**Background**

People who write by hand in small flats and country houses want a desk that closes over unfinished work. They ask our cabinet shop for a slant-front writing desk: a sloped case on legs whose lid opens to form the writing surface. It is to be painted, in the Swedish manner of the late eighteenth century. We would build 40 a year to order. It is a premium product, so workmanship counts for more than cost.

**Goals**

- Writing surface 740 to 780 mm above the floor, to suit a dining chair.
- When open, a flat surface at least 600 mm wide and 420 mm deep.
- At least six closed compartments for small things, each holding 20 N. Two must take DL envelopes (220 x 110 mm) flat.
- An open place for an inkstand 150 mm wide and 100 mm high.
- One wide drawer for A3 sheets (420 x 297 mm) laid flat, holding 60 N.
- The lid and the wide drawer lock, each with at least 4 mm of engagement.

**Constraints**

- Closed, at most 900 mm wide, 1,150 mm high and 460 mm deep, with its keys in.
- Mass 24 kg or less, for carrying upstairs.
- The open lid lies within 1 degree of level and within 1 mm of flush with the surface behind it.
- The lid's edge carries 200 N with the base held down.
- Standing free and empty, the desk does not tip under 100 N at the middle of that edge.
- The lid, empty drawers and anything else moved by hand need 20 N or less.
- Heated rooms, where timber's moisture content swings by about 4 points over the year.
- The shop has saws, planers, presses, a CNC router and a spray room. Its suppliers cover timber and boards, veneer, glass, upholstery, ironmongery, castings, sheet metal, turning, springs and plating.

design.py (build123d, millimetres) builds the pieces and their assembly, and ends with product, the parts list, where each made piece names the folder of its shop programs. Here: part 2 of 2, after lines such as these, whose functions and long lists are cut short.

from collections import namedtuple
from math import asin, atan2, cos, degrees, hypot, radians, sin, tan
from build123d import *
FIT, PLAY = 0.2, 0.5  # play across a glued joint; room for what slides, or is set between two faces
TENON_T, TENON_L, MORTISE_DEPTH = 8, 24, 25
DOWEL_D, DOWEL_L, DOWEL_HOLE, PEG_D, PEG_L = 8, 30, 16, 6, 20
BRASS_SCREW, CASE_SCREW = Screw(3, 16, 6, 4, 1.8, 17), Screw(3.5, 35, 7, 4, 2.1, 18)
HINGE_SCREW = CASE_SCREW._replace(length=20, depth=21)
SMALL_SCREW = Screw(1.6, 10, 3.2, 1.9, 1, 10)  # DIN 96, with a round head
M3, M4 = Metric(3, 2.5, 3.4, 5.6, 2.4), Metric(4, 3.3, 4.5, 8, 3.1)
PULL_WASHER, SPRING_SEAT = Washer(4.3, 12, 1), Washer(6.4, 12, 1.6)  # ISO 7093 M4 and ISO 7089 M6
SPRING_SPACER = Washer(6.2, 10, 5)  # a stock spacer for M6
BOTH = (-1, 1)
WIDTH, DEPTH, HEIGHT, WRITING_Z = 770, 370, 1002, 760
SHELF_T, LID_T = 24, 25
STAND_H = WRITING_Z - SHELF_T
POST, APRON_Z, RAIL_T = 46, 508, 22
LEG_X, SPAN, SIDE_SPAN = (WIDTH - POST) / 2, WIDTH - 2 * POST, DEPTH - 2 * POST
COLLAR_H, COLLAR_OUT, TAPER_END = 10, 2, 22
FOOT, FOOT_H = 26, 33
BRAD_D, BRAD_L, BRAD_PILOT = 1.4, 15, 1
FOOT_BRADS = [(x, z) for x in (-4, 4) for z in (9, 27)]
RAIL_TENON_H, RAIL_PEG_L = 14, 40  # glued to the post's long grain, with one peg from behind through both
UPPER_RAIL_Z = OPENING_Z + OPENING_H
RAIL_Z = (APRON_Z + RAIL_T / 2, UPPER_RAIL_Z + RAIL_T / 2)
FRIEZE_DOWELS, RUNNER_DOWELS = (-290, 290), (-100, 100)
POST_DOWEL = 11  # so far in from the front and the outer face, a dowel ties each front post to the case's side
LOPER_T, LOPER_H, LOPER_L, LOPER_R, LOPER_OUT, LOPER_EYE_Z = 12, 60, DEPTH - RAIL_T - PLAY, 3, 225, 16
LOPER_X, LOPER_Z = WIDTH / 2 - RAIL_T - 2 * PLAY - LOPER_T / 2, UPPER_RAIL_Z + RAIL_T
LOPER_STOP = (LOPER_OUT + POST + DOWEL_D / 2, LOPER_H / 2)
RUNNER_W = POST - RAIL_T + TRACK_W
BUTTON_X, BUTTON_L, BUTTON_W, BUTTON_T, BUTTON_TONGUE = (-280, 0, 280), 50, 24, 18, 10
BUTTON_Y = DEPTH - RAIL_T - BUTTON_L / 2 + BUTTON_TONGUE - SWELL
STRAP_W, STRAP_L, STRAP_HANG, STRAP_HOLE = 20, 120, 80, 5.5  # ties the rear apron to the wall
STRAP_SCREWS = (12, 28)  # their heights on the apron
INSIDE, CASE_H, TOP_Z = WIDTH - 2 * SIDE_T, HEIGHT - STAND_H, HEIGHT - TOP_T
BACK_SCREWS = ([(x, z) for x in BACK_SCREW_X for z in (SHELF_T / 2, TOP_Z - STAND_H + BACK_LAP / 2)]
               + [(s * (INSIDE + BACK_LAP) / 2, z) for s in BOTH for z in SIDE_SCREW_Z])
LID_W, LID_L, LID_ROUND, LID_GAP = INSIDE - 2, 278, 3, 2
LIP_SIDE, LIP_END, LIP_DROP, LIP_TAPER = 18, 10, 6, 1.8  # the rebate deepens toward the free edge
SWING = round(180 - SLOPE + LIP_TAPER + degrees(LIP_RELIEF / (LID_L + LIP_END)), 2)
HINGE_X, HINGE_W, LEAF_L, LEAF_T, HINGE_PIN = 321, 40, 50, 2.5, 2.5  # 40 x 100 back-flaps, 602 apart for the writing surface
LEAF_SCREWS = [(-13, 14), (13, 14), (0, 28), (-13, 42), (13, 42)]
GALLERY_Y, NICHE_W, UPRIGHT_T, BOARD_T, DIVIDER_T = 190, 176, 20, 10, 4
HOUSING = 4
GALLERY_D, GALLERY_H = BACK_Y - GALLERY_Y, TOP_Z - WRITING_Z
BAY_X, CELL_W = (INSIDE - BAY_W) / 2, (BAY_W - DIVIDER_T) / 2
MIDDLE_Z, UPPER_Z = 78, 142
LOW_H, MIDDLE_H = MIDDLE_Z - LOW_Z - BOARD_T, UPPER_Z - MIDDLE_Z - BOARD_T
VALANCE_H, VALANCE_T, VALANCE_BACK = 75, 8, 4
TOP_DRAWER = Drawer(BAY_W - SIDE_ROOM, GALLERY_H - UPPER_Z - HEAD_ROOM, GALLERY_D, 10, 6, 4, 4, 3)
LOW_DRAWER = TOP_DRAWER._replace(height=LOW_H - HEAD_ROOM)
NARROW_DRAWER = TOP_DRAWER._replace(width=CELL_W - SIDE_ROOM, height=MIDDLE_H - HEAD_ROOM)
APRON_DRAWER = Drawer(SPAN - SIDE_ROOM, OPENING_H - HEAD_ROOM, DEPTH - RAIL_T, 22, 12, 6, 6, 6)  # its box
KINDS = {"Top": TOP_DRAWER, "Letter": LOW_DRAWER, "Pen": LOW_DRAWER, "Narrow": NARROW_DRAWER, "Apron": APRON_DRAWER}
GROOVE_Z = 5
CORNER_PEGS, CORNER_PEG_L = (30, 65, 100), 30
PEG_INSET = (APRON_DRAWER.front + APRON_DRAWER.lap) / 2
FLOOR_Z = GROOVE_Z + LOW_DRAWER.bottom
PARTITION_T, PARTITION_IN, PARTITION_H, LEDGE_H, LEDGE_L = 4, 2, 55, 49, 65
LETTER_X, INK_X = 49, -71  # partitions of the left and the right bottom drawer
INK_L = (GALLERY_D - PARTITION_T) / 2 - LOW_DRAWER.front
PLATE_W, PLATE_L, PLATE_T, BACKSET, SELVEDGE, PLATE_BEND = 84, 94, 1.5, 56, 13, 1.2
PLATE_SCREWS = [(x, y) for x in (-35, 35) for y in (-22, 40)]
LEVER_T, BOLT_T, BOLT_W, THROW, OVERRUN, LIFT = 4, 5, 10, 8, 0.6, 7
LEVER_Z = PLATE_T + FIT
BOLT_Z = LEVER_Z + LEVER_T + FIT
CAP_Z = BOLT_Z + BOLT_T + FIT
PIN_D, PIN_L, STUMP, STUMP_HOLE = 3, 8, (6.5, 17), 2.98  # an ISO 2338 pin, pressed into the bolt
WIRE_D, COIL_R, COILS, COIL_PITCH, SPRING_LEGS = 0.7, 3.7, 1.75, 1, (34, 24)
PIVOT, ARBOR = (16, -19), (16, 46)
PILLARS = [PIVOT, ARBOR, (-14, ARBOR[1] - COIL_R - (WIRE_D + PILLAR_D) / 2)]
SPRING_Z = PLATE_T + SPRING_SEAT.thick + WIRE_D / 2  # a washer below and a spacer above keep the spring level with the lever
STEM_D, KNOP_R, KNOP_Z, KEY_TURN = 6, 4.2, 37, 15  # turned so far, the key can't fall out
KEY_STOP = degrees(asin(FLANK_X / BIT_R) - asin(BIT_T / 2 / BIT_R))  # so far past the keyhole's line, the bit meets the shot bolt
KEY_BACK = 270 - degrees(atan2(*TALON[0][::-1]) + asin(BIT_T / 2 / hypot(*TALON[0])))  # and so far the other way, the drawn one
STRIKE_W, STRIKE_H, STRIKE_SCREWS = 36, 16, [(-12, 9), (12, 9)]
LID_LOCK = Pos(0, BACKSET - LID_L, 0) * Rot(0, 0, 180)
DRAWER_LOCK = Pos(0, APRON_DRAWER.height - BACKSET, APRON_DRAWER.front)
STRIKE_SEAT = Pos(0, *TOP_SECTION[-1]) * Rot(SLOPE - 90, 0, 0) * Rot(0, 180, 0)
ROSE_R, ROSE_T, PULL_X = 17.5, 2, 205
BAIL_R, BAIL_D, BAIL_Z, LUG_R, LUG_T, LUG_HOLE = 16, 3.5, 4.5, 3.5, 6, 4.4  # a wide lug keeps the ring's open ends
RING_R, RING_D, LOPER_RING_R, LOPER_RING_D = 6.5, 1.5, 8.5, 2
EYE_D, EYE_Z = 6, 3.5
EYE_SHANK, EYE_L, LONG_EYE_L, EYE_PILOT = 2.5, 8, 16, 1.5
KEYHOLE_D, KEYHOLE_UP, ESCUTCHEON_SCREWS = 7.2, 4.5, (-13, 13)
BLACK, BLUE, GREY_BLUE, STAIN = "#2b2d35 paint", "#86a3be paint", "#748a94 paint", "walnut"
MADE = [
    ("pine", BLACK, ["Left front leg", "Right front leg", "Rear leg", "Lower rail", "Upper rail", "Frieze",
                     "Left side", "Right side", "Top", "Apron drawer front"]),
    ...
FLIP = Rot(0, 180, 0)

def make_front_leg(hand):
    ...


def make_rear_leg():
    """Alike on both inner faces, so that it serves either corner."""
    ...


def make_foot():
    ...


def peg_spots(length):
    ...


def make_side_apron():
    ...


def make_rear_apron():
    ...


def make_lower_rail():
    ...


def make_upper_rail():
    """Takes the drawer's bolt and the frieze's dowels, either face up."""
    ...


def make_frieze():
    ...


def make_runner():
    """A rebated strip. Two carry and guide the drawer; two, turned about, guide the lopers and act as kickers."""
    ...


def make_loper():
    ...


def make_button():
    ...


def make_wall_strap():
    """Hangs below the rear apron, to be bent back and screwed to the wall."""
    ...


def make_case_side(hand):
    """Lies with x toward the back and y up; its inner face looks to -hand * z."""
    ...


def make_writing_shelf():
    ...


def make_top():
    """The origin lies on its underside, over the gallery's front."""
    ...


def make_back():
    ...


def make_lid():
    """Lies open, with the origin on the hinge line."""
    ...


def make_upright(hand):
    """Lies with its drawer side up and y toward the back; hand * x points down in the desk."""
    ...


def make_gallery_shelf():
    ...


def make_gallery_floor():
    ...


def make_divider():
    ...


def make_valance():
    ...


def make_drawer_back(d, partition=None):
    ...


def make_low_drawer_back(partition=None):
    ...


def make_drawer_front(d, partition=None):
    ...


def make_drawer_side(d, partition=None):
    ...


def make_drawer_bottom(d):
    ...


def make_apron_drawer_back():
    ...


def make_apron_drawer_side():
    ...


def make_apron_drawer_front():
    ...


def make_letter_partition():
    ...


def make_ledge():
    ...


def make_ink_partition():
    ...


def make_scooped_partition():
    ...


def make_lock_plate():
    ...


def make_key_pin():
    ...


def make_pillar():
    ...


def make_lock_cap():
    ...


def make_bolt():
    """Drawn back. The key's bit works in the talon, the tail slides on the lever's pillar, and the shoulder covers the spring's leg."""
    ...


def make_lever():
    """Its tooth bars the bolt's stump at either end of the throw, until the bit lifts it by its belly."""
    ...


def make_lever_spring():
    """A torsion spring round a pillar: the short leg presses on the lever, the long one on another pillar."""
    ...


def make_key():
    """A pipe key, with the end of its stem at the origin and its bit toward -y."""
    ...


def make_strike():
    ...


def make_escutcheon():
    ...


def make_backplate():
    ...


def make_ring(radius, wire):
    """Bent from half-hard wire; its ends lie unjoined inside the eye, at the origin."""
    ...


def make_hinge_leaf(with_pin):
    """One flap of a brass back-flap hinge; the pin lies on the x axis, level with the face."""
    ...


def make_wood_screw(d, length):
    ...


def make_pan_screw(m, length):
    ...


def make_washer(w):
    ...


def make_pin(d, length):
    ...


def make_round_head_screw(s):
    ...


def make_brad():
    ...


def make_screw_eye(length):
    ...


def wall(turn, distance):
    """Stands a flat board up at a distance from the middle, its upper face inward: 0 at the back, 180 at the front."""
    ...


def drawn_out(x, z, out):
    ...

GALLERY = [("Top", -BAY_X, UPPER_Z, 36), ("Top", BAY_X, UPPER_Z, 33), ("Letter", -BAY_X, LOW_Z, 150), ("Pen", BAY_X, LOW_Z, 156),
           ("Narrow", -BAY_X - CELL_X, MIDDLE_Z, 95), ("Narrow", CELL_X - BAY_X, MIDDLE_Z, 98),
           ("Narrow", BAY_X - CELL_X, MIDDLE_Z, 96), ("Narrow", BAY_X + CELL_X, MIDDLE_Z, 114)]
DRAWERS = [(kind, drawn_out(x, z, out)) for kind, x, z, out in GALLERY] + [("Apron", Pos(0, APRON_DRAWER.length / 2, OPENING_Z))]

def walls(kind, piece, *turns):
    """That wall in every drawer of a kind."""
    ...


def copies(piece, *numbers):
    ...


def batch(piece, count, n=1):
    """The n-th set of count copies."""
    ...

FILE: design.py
def joined(first, second, how="glue"):
    return [[a, b, how] for a in first for b in second]


def put(names, way=None, travel=40):
    return {"put": names, "from": list(way), "travel": travel} if way else {"put": names}


def linked(group, ring, eye):
    # The ring is twisted open, the eye slid onto its wire and the ring closed; only the sliding is listed
    return {"group": group, "steps": [put([ring]), {"put": [eye], "along": ring}]}


def point(at, *local):
    return list((at * Pos(*local)).position)


def heading(at, *local):
    return list((at * Pos(*local)).position - at.position)


if __name__ == "__main__":
    middle, hinge_line = Pos(0, DEPTH / 2, APRON_Z), Pos(0, -PLAY, WRITING_Z)
    corners = [Pos(s * LEG_X, y, 0) for y in (POST / 2, DEPTH - POST / 2) for s in BOTH]
    lopers = [Pos(s * LOPER_X, -LOPER_OUT, LOPER_Z) for s in BOTH]
    runner_x = WIDTH / 2 - RAIL_T - RUNNER_W / 2
    top = Pos(0, GALLERY_Y, TOP_Z)
    leaves = [hinge_line * Pos(s * HINGE_X, 0, 0) * Rot(0, 0, turn) for turn in (0, 180) for s in BOTH]
    letters, pens, big = DRAWERS[2][1], DRAWERS[3][1], DRAWERS[8][1]
    big_front = big * wall(180, APRON_DRAWER.length / 2)
    locks = [hinge_line * LID_LOCK * FLIP, big_front * DRAWER_LOCK * FLIP]
    shields = [at * Pos(0, 0, thick) for at, thick in zip(locks, (LID_T, APRON_DRAWER.front))]
    pulls = [big_front * Pos(-s * PULL_X, APRON_DRAWER.height / 2, 0) * FLIP for s in BOTH]
    eyes = [at * Pos(0, -GALLERY_D / 2, KINDS[kind].height / 2) * Rot(90, 0, 0) for kind, at in DRAWERS[:8]]
    loper_eyes = [at * Pos(0, 0, LOPER_EYE_Z) * Rot(90, 0, 0) for at in lopers]
    rear_leg, foot, side_apron, runner, loper = make_rear_leg(), make_foot(), make_side_apron(), make_runner(), make_loper()
    dowel, peg, corner_peg = make_pin(DOWEL_D, DOWEL_L), make_pin(PEG_D, PEG_L), make_pin(PEG_D, CORNER_PEG_L)
    screw, long_screw, hinge_screw = (make_wood_screw(s.d, s.length) for s in (BRASS_SCREW, CASE_SCREW, HINGE_SCREW))
    small_screw, brad = make_round_head_screw(SMALL_SCREW), make_brad()
    gallery_shelf, eye, ring = make_gallery_shelf(), make_screw_eye(EYE_L), make_ring(RING_R, RING_D)
    ledge_y = LOW_DRAWER.front + (LEDGE_L - GALLERY_D) / 2

    assembly = Compound(children=[
        corners[0] * make_front_leg(-1),  # Left front leg-1
        corners[1] * make_front_leg(1),  # Right front leg-1
        corners[2] * Rot(0, 0, 180) * rear_leg,  # Rear leg-1
        corners[3] * Rot(0, 0, 90) * rear_leg,  # Rear leg-2
        *[at * foot for at in corners],  # Foot
        *[at * Pos(x, -FOOT / 2, z) * Rot(90, 0, 0) * brad for at in corners for x, z in FOOT_BRADS],  # Brad
        *[middle * wall(-90 * s, WIDTH / 2) * side_apron for s in BOTH],  # Side apron
        middle * wall(0, DEPTH / 2) * make_rear_apron(),  # Rear apron-1
        *[middle * wall(-90 * s, WIDTH / 2) * Pos(-s * x, y) * peg for s in BOTH for x, y in peg_spots(SIDE_SPAN)],  # Peg
        *[middle * wall(0, DEPTH / 2) * Pos(x, y) * peg for x, y in peg_spots(SPAN)],  # Peg
        Pos(0, 0, APRON_Z) * make_lower_rail(),  # Lower rail-1
        Pos(0, 0, UPPER_RAIL_Z) * make_upper_rail(),  # Upper rail-1
        *[Pos(s * (SPAN + TENON_L) / 2, POST, z) * Rot(90, 0, 0) * make_pin(PEG_D, RAIL_PEG_L) for s in BOTH for z in RAIL_Z],  # Rail peg
        Pos(0, RAIL_T / 2, LOPER_Z) * make_frieze(),  # Frieze-1
        *[Pos(s * runner_x, DEPTH / 2, z) * Rot(0, 0, s * turn) * runner
          for s in BOTH for z, turn in ((APRON_Z, 90), (UPPER_RAIL_Z, -90))],  # Runner
        *[Pos(0, DEPTH / 2, z) * wall(-90 * s, WIDTH / 2 - RAIL_T + DOWEL_L / 2) * Pos(x, 0, 0) * dowel
          for s in BOTH for z in RAIL_Z for x in RUNNER_DOWELS],  # Dowel
        *[Pos(x, RAIL_T / 2, LOPER_Z - DOWEL_L / 2) * dowel for x in FRIEZE_DOWELS],  # Dowel
        *[Pos(s * (WIDTH / 2 - POST_DOWEL), POST_DOWEL, STAND_H - DOWEL_L / 2) * dowel for s in BOTH],  # Dowel
        *[at * Pos(s * LOPER_T / 2, *LOPER_STOP) * Rot(0, -90 * s, 0) * dowel for s, at in zip(BOTH, lopers)],  # Dowel
        *[at * loper for at in lopers],  # Loper
        *[Pos(x, BUTTON_Y, STAND_H - BUTTON_T) * Rot(0, 0, 90) * make_button() for x in BUTTON_X],  # Button

        Pos(-WIDTH / 2, 0, STAND_H) * Plane.YZ.location * make_case_side(-1),  # Left side-1
        Pos(WIDTH / 2, 0, STAND_H) * Plane.YZ.location * make_case_side(1),  # Right side-1
        Pos(0, 0, STAND_H) * make_writing_shelf(),  # Writing shelf-1
        top * make_top(),  # Top-1
        Pos(0, 0, STAND_H + PLAY) * wall(0, DEPTH) * make_back(),  # Back-1
        *[Pos(x, DEPTH, STAND_H + z) * Rot(-90, 0, 0) * long_screw for x, z in BACK_SCREWS],  # Case screw
        *[Pos(x, BUTTON_Y, STAND_H - BUTTON_T) * FLIP * long_screw for x in BUTTON_X],  # Case screw
        hinge_line * make_lid(),  # Lid-1
        *[at * make_hinge_leaf(True) for at in leaves[:2]],  # Hinge shelf leaf
        *[at * make_hinge_leaf(False) for at in leaves[2:]],  # Hinge lid leaf
        Pos(-NICHE_W / 2, GALLERY_Y, WRITING_Z + GALLERY_H / 2) * Rot(0, -90, 0) * make_upright(-1),  # Left upright-1
        Pos(NICHE_W / 2, GALLERY_Y, WRITING_Z + GALLERY_H / 2) * Rot(0, 90, 0) * make_upright(1),  # Right upright-1

        *[Pos(s * BAY_X, GALLERY_Y, WRITING_Z + z) * Rot(0, turn, 0) * gallery_shelf
          for s in BOTH for z, turn in ((MIDDLE_Z - BOARD_T, 0), (UPPER_Z, 180))],  # Gallery shelf
        *[Pos(s * BAY_X, GALLERY_Y, WRITING_Z) * make_gallery_floor() for s in BOTH],  # Gallery floor
        *[drawn_out(s * BAY_X, MIDDLE_Z - HOUSING, 0) * make_divider() for s in BOTH],  # Divider
        Pos(0, 0, TOP_Z - VALANCE_H) * wall(0, GALLERY_Y + VALANCE_BACK + VALANCE_T) * make_valance(),  # Valance-1
        *walls("Top", make_drawer_front(TOP_DRAWER), 180),  # Top drawer front
        *walls("Top", make_drawer_back(TOP_DRAWER), 0),  # Top drawer back
        *walls("Top", make_drawer_side(TOP_DRAWER), 90, -90),  # Top drawer side
        *walls("Letter", make_drawer_front(LOW_DRAWER, -LETTER_X), 180),  # Letter drawer front
        *walls("Letter", make_low_drawer_back(LETTER_X), 0),  # Letter drawer back
        *walls("Letter", make_drawer_side(LOW_DRAWER), 90, -90),  # Letter drawer side
        *walls("Pen", make_drawer_front(LOW_DRAWER, -INK_X), 180),  # Pen drawer front
        *walls("Pen", make_low_drawer_back(), 0),  # Pen drawer back
        *walls("Pen", make_drawer_side(LOW_DRAWER, 0), 90, -90),  # Pen drawer side
        *walls("Narrow", make_drawer_front(NARROW_DRAWER), 180),  # Narrow drawer front
        *walls("Narrow", make_drawer_back(NARROW_DRAWER), 0),  # Narrow drawer back
        *walls("Narrow", make_drawer_side(NARROW_DRAWER), 90, -90),  # Narrow drawer side
        *walls("Apron", make_apron_drawer_front(), 180),  # Apron drawer front
        *walls("Apron", make_apron_drawer_back(), 0),  # Apron drawer back
        *walls("Apron", make_apron_drawer_side(), 90, -90),  # Apron drawer side
        *[big * wall(turn, APRON_DRAWER.width / 2) * Pos(s * turn / 90 * (APRON_DRAWER.length / 2 - PEG_INSET), y, 0) * corner_peg
          for turn in (90, -90) for s in BOTH for y in CORNER_PEGS],  # Corner peg
        *[at * Pos(0, 0, GROOVE_Z) * make_drawer_bottom(TOP_DRAWER) for _, at in DRAWERS[:4]],  # Wide drawer bottom
        *[at * Pos(0, 0, GROOVE_Z) * make_drawer_bottom(NARROW_DRAWER) for _, at in DRAWERS[4:8]],  # Narrow drawer bottom
        big * Pos(0, 0, GROOVE_Z) * make_drawer_bottom(APRON_DRAWER),  # Apron drawer bottom-1
        letters * Pos(LETTER_X, 0, FLOOR_Z) * make_letter_partition(),  # Letter partition-1
        *[letters * Pos(x, ledge_y, FLOOR_Z) * make_ledge()
          for x in (LOW_DRAWER.side + (PARTITION_T - LOW_DRAWER.width) / 2, LETTER_X + PARTITION_T)],  # Ledge
        pens * Pos(0, 0, FLOOR_Z) * wall(0, PARTITION_T / 2) * make_scooped_partition(),  # Scooped partition-1
        pens * Pos(INK_X, -(INK_L + PARTITION_T) / 2, FLOOR_Z) * make_ink_partition(),  # Ink partition-1
        *[at * eye for at in eyes],  # Screw eye
        *[at * Pos(0, 0, EYE_Z) * ring for at in eyes],  # Ring
        *[at * make_screw_eye(LONG_EYE_L) for at in loper_eyes],  # Long screw eye
        *[at * Pos(0, 0, EYE_Z) * make_ring(LOPER_RING_R, LOPER_RING_D) for at in loper_eyes],  # Loper ring
        *[at * make_backplate() for at in pulls],  # Backplate
        *[at * Pos(0, BAIL_R, BAIL_Z) * make_ring(BAIL_R, BAIL_D) for at in pulls],  # Pull ring
        *[at * FLIP * Pos(0, 0, APRON_DRAWER.front) * make_washer(PULL_WASHER) for at in pulls],  # Washer
        *[at * FLIP * Pos(0, 0, APRON_DRAWER.front + PULL_WASHER.thick) * make_pan_screw(M4, 20) for at in pulls],  # Pull screw
        *[at * make_lock_plate() for at in locks],  # Lock plate
        *[at * Pos(*spot) * make_pillar() for at in locks for spot in PILLARS],  # Pillar
        *[at * make_key_pin() for at in locks],  # Key pin
        *[at * Pos(0, 0, LEVER_Z) * make_lever() for at in locks],  # Lever
        *[at * Pos(*ARBOR, PLATE_T) * make_washer(SPRING_SEAT) for at in locks],  # Spring seat
        *[at * Pos(*ARBOR, SPRING_Z) * make_lever_spring() for at in locks],  # Lever spring
        *[at * Pos(*ARBOR, CAP_Z - SPRING_SPACER.thick) * make_washer(SPRING_SPACER) for at in locks],  # Spring spacer
        *[at * Pos(0, 0, BOLT_Z) * make_bolt() for at in locks],  # Bolt
        *[at * Pos(*STUMP, BOLT_Z + BOLT_T - PIN_L) * make_pin(PIN_D, PIN_L) for at in locks],  # Stump
        *[at * Pos(0, 0, CAP_Z) * make_lock_cap() for at in locks],  # Lock cap
        *[at * Pos(*spot, CAP_Z + PLATE_T) * make_pan_screw(M3, 6) for at in locks for spot in PILLARS],  # Cap screw
        *[at * Pos(0, 0, LEVER_Z) * Rot(0, 0, KEY_TURN) * make_key() for at in locks],  # Key
        *[at * make_escutcheon() for at in shields],  # Escutcheon
        *[at * Pos(x, -KEYHOLE_UP, ROSE_T) * small_screw for at in shields for x in ESCUTCHEON_SCREWS],  # Escutcheon screw
        top * STRIKE_SEAT * make_strike(),  # Strike-1
        Pos(0, 0, APRON_Z - STRAP_HANG) * wall(0, DEPTH + PLATE_T) * make_wall_strap(),  # Wall strap-1
        *[at * Pos(*spot) * hinge_screw for at in leaves for spot in LEAF_SCREWS],  # Hinge screw
        *[at * Pos(*spot) * FLIP * screw for at in locks for spot in PLATE_SCREWS],  # Brass screw
        *[top * STRIKE_SEAT * Pos(*spot) * screw for spot in STRIKE_SCREWS],  # Brass screw
        *[Pos(0, DEPTH + PLATE_T, APRON_Z + z) * Rot(-90, 0, 0) * screw for z in STRAP_SCREWS],  # Brass screw
    ])

    HINGE = {"bought": f"brass back-flap hinge {HINGE_W} x {2 * LEAF_L}", "material": "brass", "finish": "#5a5240 paint", "grams": 41}
    LEFT, RIGHT, FRONT, REAR, BELOW, ABOVE = (-1, 0, 0), (1, 0, 0), (0, -1, 0), (0, 1, 0), (0, 0, -1), (0, 0, 1)
    bodies, joins, joints, stops, followers, springs = {"frame": ["Writing shelf-1"]}, [], [], [], [], []
    drawers_in = {f"drawer {n}": -out for n, (*_, out) in enumerate(GALLERY, 1)}

    def joint(name, kind, on, at, axis, members, **more):
        bodies[name] = members
        joints.append({"name": name, "type": kind, "on": on, "moves": name, "at": at, "axis": list(axis), **more})

    def stop(name, at, *between):
        stops.append({"joint": name, "at": at, "between": between})

    def screwed_in(name, d, length, pitch, grams):
        return {"bought": f"brass {name} {d} x {length}", "material": "brass", "finish": "brass", "grams": grams,
                "threads": [{"male": True, "d": d, "pitch": -pitch, "from": [0, 0, 0], "to": [0, 0, -length]}]}

    # The two ends of the stand, each with its loper
    ends, runner_steps = [], []
    for n, hand, outer, inner in ((1, "Left", LEFT, RIGHT), (2, "Right", RIGHT, LEFT)):
        legs, side = [f"{hand} front leg-1", f"Rear leg-{n}"], [f"Side apron-{n}"]
        joins += joined(legs + batch("Runner", 2, n) + batch("Dowel", 4, n), side)
        joins += joined(legs[:1], ["Lower rail-1", "Upper rail-1"]) + joined(legs[1:], ["Rear apron-1", *batch("Peg", 2, n + 4)])
        for k, name in enumerate(legs):
            joins += joined([name], [f"Foot-{n + 2 * k}", *batch("Peg", 2, 2 * n - 1 + k)])
            joins += joined([f"Runner-{2 * n - 1 + k}"], batch("Dowel", 2, 2 * n - 1 + k))
        for name, rail in zip(batch("Rail peg", 2, n), ("Lower rail-1", "Upper rail-1")):
            joins += joined([name], [legs[0], rail])
        joins += joined([f"{hand} side-1", f"{hand} upright-1"], ["Writing shelf-1", "Top-1", *batch("Gallery shelf", 2, n)])
        # A divider is glued at its rear end only, so that the shelves can swell along it
        joins += joined([f"Divider-{n}"], batch("Gallery shelf", 2, n)) + joined(["Valance-1"], [f"{hand} upright-1"])
        joins += joined([f"Dowel-{10 + n}"], [legs[0], f"{hand} side-1"]) + joined([f"Dowel-{12 + n}"], [f"Loper-{n}"])
        ends.append({"group": f"{hand} end", "steps": [
            put(side), put(legs[:1], FRONT), put(legs[1:], REAR), put(batch("Peg", 4, n), outer),
            put(copies("Foot", n, n + 2), BELOW), put(batch("Brad", 4, n) + batch("Brad", 4, n + 2), FRONT)]})
        runner_steps += [put(batch("Dowel", 4, n), inner), put(batch("Runner", 2, n), inner)]
        ends.append(linked(f"loper pull {n}", f"Loper ring-{n}", f"Long screw eye-{n}"))
        joint(f"loper {n}", "slide", "frame", point(lopers[n - 1], 0, 0, 0), REAR,
              [f"Loper-{n}", f"Dowel-{12 + n}", f"Long screw eye-{n}"], range=[0, LOPER_OUT], after={**drawers_in, "lid": SWING})
        stop(f"loper {n}", 0, f"Dowel-{12 + n}", legs[0])
        stop(f"loper {n}", LOPER_OUT, f"Loper-{n}", legs[1])
        joint(f"loper ring {n}", "hinge", f"loper {n}", point(loper_eyes[n - 1], 0, 0, EYE_Z), LEFT, [f"Loper ring-{n}"], slack=True)
    joins += joined(["Frieze-1"], ["Upper rail-1", "Writing shelf-1", *batch("Dowel", 2, 5)])
    joins += joined(["Upper rail-1"], batch("Dowel", 2, 5)) + joined(["Writing shelf-1"], batch("Gallery floor", 2))

    # The lid has no stay: the hand lowers it onto the drawn lopers, and its weight keeps it shut
    joint("lid", "hinge", "frame", point(hinge_line, 0, 0, 0), LEFT, ["Lid-1", *batch("Hinge lid leaf", 2), *batch("Hinge screw", 10, 2)],
          range=[0, SWING], after=drawers_in, holds_by="hand")
    stop("lid", 0, "Lid-1", "Loper-1")
    stop("lid", SWING, "Lid-1", "Top-1")

    # The nine drawers
    boxes = []
    for n, (kind, at) in enumerate(DRAWERS, 1):
        k = [other for other, _ in DRAWERS[:n]].count(kind)
        front, back, sides = f"{kind} drawer front-{k}", f"{kind} drawer back-{k}", batch(f"{kind} drawer side", 2, k)
        bottom = f"Wide drawer bottom-{n}" if n <= 4 else f"{kind} drawer bottom-{k}"
        joins += joined(sides, [front, back]) + joined([bottom], [front, back, *sides])
        steps = [put([bottom]), put([front], FRONT), put([back], REAR), put(sides[:1], LEFT), put(sides[1:], RIGHT)]
        if kind == "Letter":
            steps += [put(["Letter partition-1"], ABOVE, LOW_H), put(batch("Ledge", 2), ABOVE, LOW_H)]
            joins += joined(["Letter partition-1"], [front, back, "Ledge-2"]) + joined(["Ledge-1"], sides[:1])
        if kind == "Pen":
            steps += [put(["Scooped partition-1"], ABOVE, LOW_H), put(["Ink partition-1"], ABOVE, LOW_H)]
            joins += joined(["Scooped partition-1"], sides) + joined(["Ink partition-1"], [front, "Scooped partition-1"])
        if kind == "Apron":
            steps += [put(batch("Corner peg", 6, 1), LEFT), put(batch("Corner peg", 6, 2), RIGHT)]
            for corner, pair in enumerate([(s, end) for s in sides for end in (front, back)], 1):
                joins += joined(batch("Corner peg", 3, corner), pair)
        else:
            steps.append(put([f"Screw eye-{n}"], FRONT))
        shut = drawers_in.get(f"drawer {n}", 0)
        joint(f"drawer {n}", "slide", "frame", point(at, 0, 0, 0), FRONT, [name for step in steps for name in step["put"]],
              range=[shut, shut + KINDS[kind].length], comes_out=True)
        stop(f"drawer {n}", shut, back, "Rear apron-1" if kind == "Apron" else "Back-1")
        if kind != "Apron":
            steps.append({"put": [f"Ring-{n}"], "in_place": "opened"})
            joint(f"ring {n}", "hinge", f"drawer {n}", point(eyes[n - 1], 0, 0, EYE_Z), LEFT, [f"Ring-{n}"], slack=True)
        boxes.append({"group": f"drawer {n}", "steps": steps})

    # A lock for the lid and one for the apron drawer, and that drawer's two pulls
    key_range = [-KEY_BACK - KEY_TURN, 360 + KEY_STOP - KEY_TURN]
    lid_steps, lock_groups, key_steps = [put(["Lid-1"])], [], []
    for n, host, steps in ((1, "lid", lid_steps), (2, "drawer 9", boxes[8]["steps"])):
        at, out = locks[n - 1], heading(locks[n - 1], 0, 0, 1)
        plate, pillars, bolt, lever, key = f"Lock plate-{n}", batch("Pillar", 3, n), f"Bolt-{n}", f"Lever-{n}", f"Key-{n}"
        fixings = batch("Brass screw", 4, n)
        bodies[host] += [plate, *pillars, f"Key pin-{n}", f"Spring seat-{n}", f"Lever spring-{n}", f"Spring spacer-{n}",
                         f"Lock cap-{n}", *batch("Cap screw", 3, n), *fixings, f"Escutcheon-{n}", *batch("Escutcheon screw", 2, n)]
        joins += joined([*pillars, f"Key pin-{n}"], [plate], "solder")
        joins += joined([f"Stump-{n}"], [bolt], "press")
        # In line with its keyhole the key also pulls out, locked or unlocked; only its turn is listed
        joint(f"key {n}", "hinge", host, point(at, 0, 0, 0), out, [key], range=key_range)
        joint(f"bolt {n}", "slide", host, point(at, 0, BACKSET, BOLT_Z), heading(at, 0, 1, 0), [bolt, f"Stump-{n}"],
              range=[-OVERRUN, THROW + OVERRUN], holds_by=[lever, f"Stump-{n}"])
        # The lever's range ends where the longest bit lifts it, not at a stop
        joint(f"lever {n}", "hinge", host, point(at, *PIVOT, LEVER_Z), heading(at, 0, 0, -1), [lever], range=[0, LIFT + 1])
        stop(f"bolt {n}", -OVERRUN, bolt, pillars[0])
        stop(f"bolt {n}", THROW + OVERRUN, bolt, pillars[0])
        # Turned the wrong way, the key presses the bolt's stump on the tooth. Its other stop, the shot bolt's flank, isn't listed
        stop(f"key {n}", key_range[0], f"Stump-{n}", lever)
        stop(f"lever {n}", 0, lever, f"Stump-{n}")
        followers += [{"joint": f"lever {n}", "between": [lever, key], "toward": -1},
                      {"joint": f"bolt {n}", "between": [bolt, key], "pushed": True}]
        coil = at * Pos(*ARBOR, SPRING_Z)
        springs.append({"copy": f"Lever spring-{n}", "from": [host, point(coil, -SPRING_LEGS[0], -COIL_R, COILS * COIL_PITCH)],
                        "to": [f"lever {n}", point(coil, -COIL_R, -SPRING_LEGS[1], 0)]})
        lock_groups += [
            {"group": f"bolt {n}", "steps": [put([bolt]), put([f"Stump-{n}"], heading(at, 0, 0, -1))]},
            {"group": f"lock {n}", "steps": [
                put([plate]), put([*pillars, f"Key pin-{n}"], out), put([lever, f"Spring seat-{n}"], out),
                put([f"Lever spring-{n}"], out), put([f"Spring spacer-{n}"], out), put([f"@bolt {n}"], out),
                put([f"Lock cap-{n}"], out), put(batch("Cap screw", 3, n), out)]},
            linked(f"pull {n}", f"Pull ring-{n}", f"Backplate-{n}")]
        steps += [put([f"@lock {n}"], heading(at, 0, 0, -1)), put(fixings, heading(at, 0, 0, -1)),
                  put([f"Escutcheon-{n}"], out), put(batch("Escutcheon screw", 2, n), out)]
        key_steps.append({**put([key], out), "turn": {"at": point(at, 0, 0, 0), "axis": out, "angle": -KEY_TURN}})
        bodies["drawer 9"] += [f"Backplate-{n}", f"Washer-{n}", f"Pull screw-{n}"]
        boxes[8]["steps"] += [put([f"@pull {n}"], FRONT), put([f"Washer-{n}"], REAR), put([f"Pull screw-{n}"], REAR)]
        joint(f"pull ring {n}", "hinge", "drawer 9", point(pulls[n - 1], 0, BAIL_R, BAIL_Z), LEFT, [f"Pull ring-{n}"], slack=True)

    product = {
        "name": "Slant-front writing desk",
        "yearly": 40,

        "pieces": {
            **{name: {"folder": name.lower().replace(" ", "_"), "material": material, "finish": finish}
               for material, finish, names in MADE for name in names},
            "Hinge shelf leaf": HINGE,
            "Hinge lid leaf": HINGE,
            "Screw eye": screwed_in("ball-head screw eye", EYE_SHANK, EYE_L, 1.1, 1.5),
            "Long screw eye": screwed_in("ball-head screw eye", EYE_SHANK, LONG_EYE_L, 1.1, 1.5),
            "Escutcheon screw": screwed_in("round-head wood screw", SMALL_SCREW.d, SMALL_SCREW.length, 0.7, 0.15),
            "Brad": {"bought": f"brass round-head nail {BRAD_D} x {BRAD_L}", "material": "brass", "finish": "brass", "grams": 0.2},
            "Dowel": {"bought": f"beech dowel {DOWEL_D} x {DOWEL_L}", "material": "beech", "finish": "beech", "grams": 1},
            # Pegs are bought bare, and their ends painted in place
            "Peg": {"bought": f"beech dowel {PEG_D} x {PEG_L}", "material": "beech", "finish": BLACK, "grams": 0.4},
            "Corner peg": {"bought": f"beech dowel {PEG_D} x {CORNER_PEG_L}", "material": "beech", "finish": "beech", "grams": 0.6},
            "Rail peg": {"bought": f"beech dowel {PEG_D} x {RAIL_PEG_L}", "material": "beech", "finish": "beech", "grams": 0.8},
            "Brass screw": {"bought": "WOOD 3x16", "finish": "brass"},
            "Hinge screw": {"bought": "WOOD 3.5x20", "finish": "brass"},
            "Case screw": {"bought": "WOOD 3.5x35"},
            "Pull screw": {"bought": "ISO7045 M4x20"},
            "Washer": {"bought": "large washer ISO 7093, 4.3 x 12 x 1", "material": "steel", "finish": "zinc steel", "grams": 0.8},
            "Spring seat": {"bought": "ISO7089 M6"},
            "Spring spacer": {"bought": "brass spacer {} x {} x {}".format(*SPRING_SPACER), "material": "brass", "finish": "brass", "grams": 2},
            "Cap screw": {"bought": "ISO7045 M3x6"},
            "Stump": {"bought": "ISO2338 3x8"},
        },
        "bodies": bodies, "joins": joins, "joints": joints, "stops": stops, "followers": followers, "springs": springs,

        "order": [
            *ends, *lock_groups, *boxes,
            {"group": "lid", "steps": lid_steps},
            {"group": "niche", "steps": [put(["Valance-1"]), put(["Left upright-1"], LEFT), put(["Right upright-1"], RIGHT)]},
            {"group": "case", "steps": [
                put(["Writing shelf-1"]), put(["@niche"], ABOVE), put(["Top-1"], ABOVE),
                put(["Left side-1"], FRONT, DEPTH), put(["Right side-1"], FRONT, DEPTH),
                put(batch("Gallery floor", 2) + batch("Gallery shelf", 4), REAR, 200), put(batch("Divider", 2), REAR, 200),
                put(["Back-1"], REAR), put(batch("Case screw", 10), REAR),
                put(["Strike-1"], heading(STRIKE_SEAT, 0, 0, 1)), put(batch("Brass screw", 2, 5), heading(STRIKE_SEAT, 0, 0, 1))]},
            put(["@Left end"]), put(["Lower rail-1", "Upper rail-1", "Rear apron-1"], RIGHT), put(["@Right end"], RIGHT),
            put(batch("Peg", 4, 3), REAR), put(batch("Rail peg", 4), REAR, 50), *runner_steps,
            put(batch("Dowel", 2, 5), ABOVE), put(["Frieze-1"], ABOVE, 80),
            put(batch("Dowel", 2, 6), ABOVE), put(batch("Loper", 2), ABOVE, 80), put(["Dowel-13"], RIGHT), put(["Dowel-14"], LEFT),
            put(["@loper pull 1"], FRONT), put(["@loper pull 2"], FRONT),
            put(["@case"], ABOVE), put(batch("Button", 3), FRONT), put(copies("Case screw", 11, 12, 13), BELOW),
            put(["Wall strap-1"], REAR), put(batch("Brass screw", 2, 6), REAR),
            put(["@lid"], ABOVE),
            *[put([f"Hinge shelf leaf-{n}", f"Hinge lid leaf-{n}"], ABOVE) for n in (1, 2)], put(batch("Hinge screw", 20), ABOVE),
            *[put([f"@drawer {n}"], FRONT, KINDS[kind].length) for n, (kind, _) in enumerate(DRAWERS, 1)],
            *key_steps,
        ],
        "show": [
            {"move": drawers_in, "seconds": 0.8},
            {"move": {"lid": SWING}, "seconds": 1.2},
            {"move": {"loper 1": LOPER_OUT, "loper 2": LOPER_OUT, "key 1": 180}, "seconds": 0.8},
            {"move": {"drawer 9": 220}, "seconds": 0.8},
            {"move": {"drawer 9": 0, "loper 1": 0, "loper 2": 0, "key 1": 0}, "seconds": 0.9},
            {"move": {"lid": 0}, "seconds": 1.2},
            {"move": dict.fromkeys(drawers_in, 0), "seconds": 0.8},
        ],
        "carries": [{"on": ["Lid-1"], "newtons": 100}, {"on": ["Writing shelf-1"], "newtons": 300},
                    {"on": ["Apron drawer bottom-1"], "newtons": 60}],
        "spec": {
            "size": [WIDTH + 2 * COLLAR_OUT, DEPTH + COLLAR_OUT + PLAY + LID_L + LIP_END, HEIGHT],
            # A proof load for lopers and hinges, with the stand held down. In use the desk stands free: the lid's edge
            # takes 100 N, and the desk tips at 165 N there
            "loads": [{"on": "Lid-1", "newtons": 200, "way": BELOW, "at": [0, -LID_L, WRITING_Z]}],
            "work": [{"drive": f"key {n}", "by": "finger", "out": f"bolt {n}", "travel": THROW, "newtons": 5} for n in (1, 2)],
        },
    }
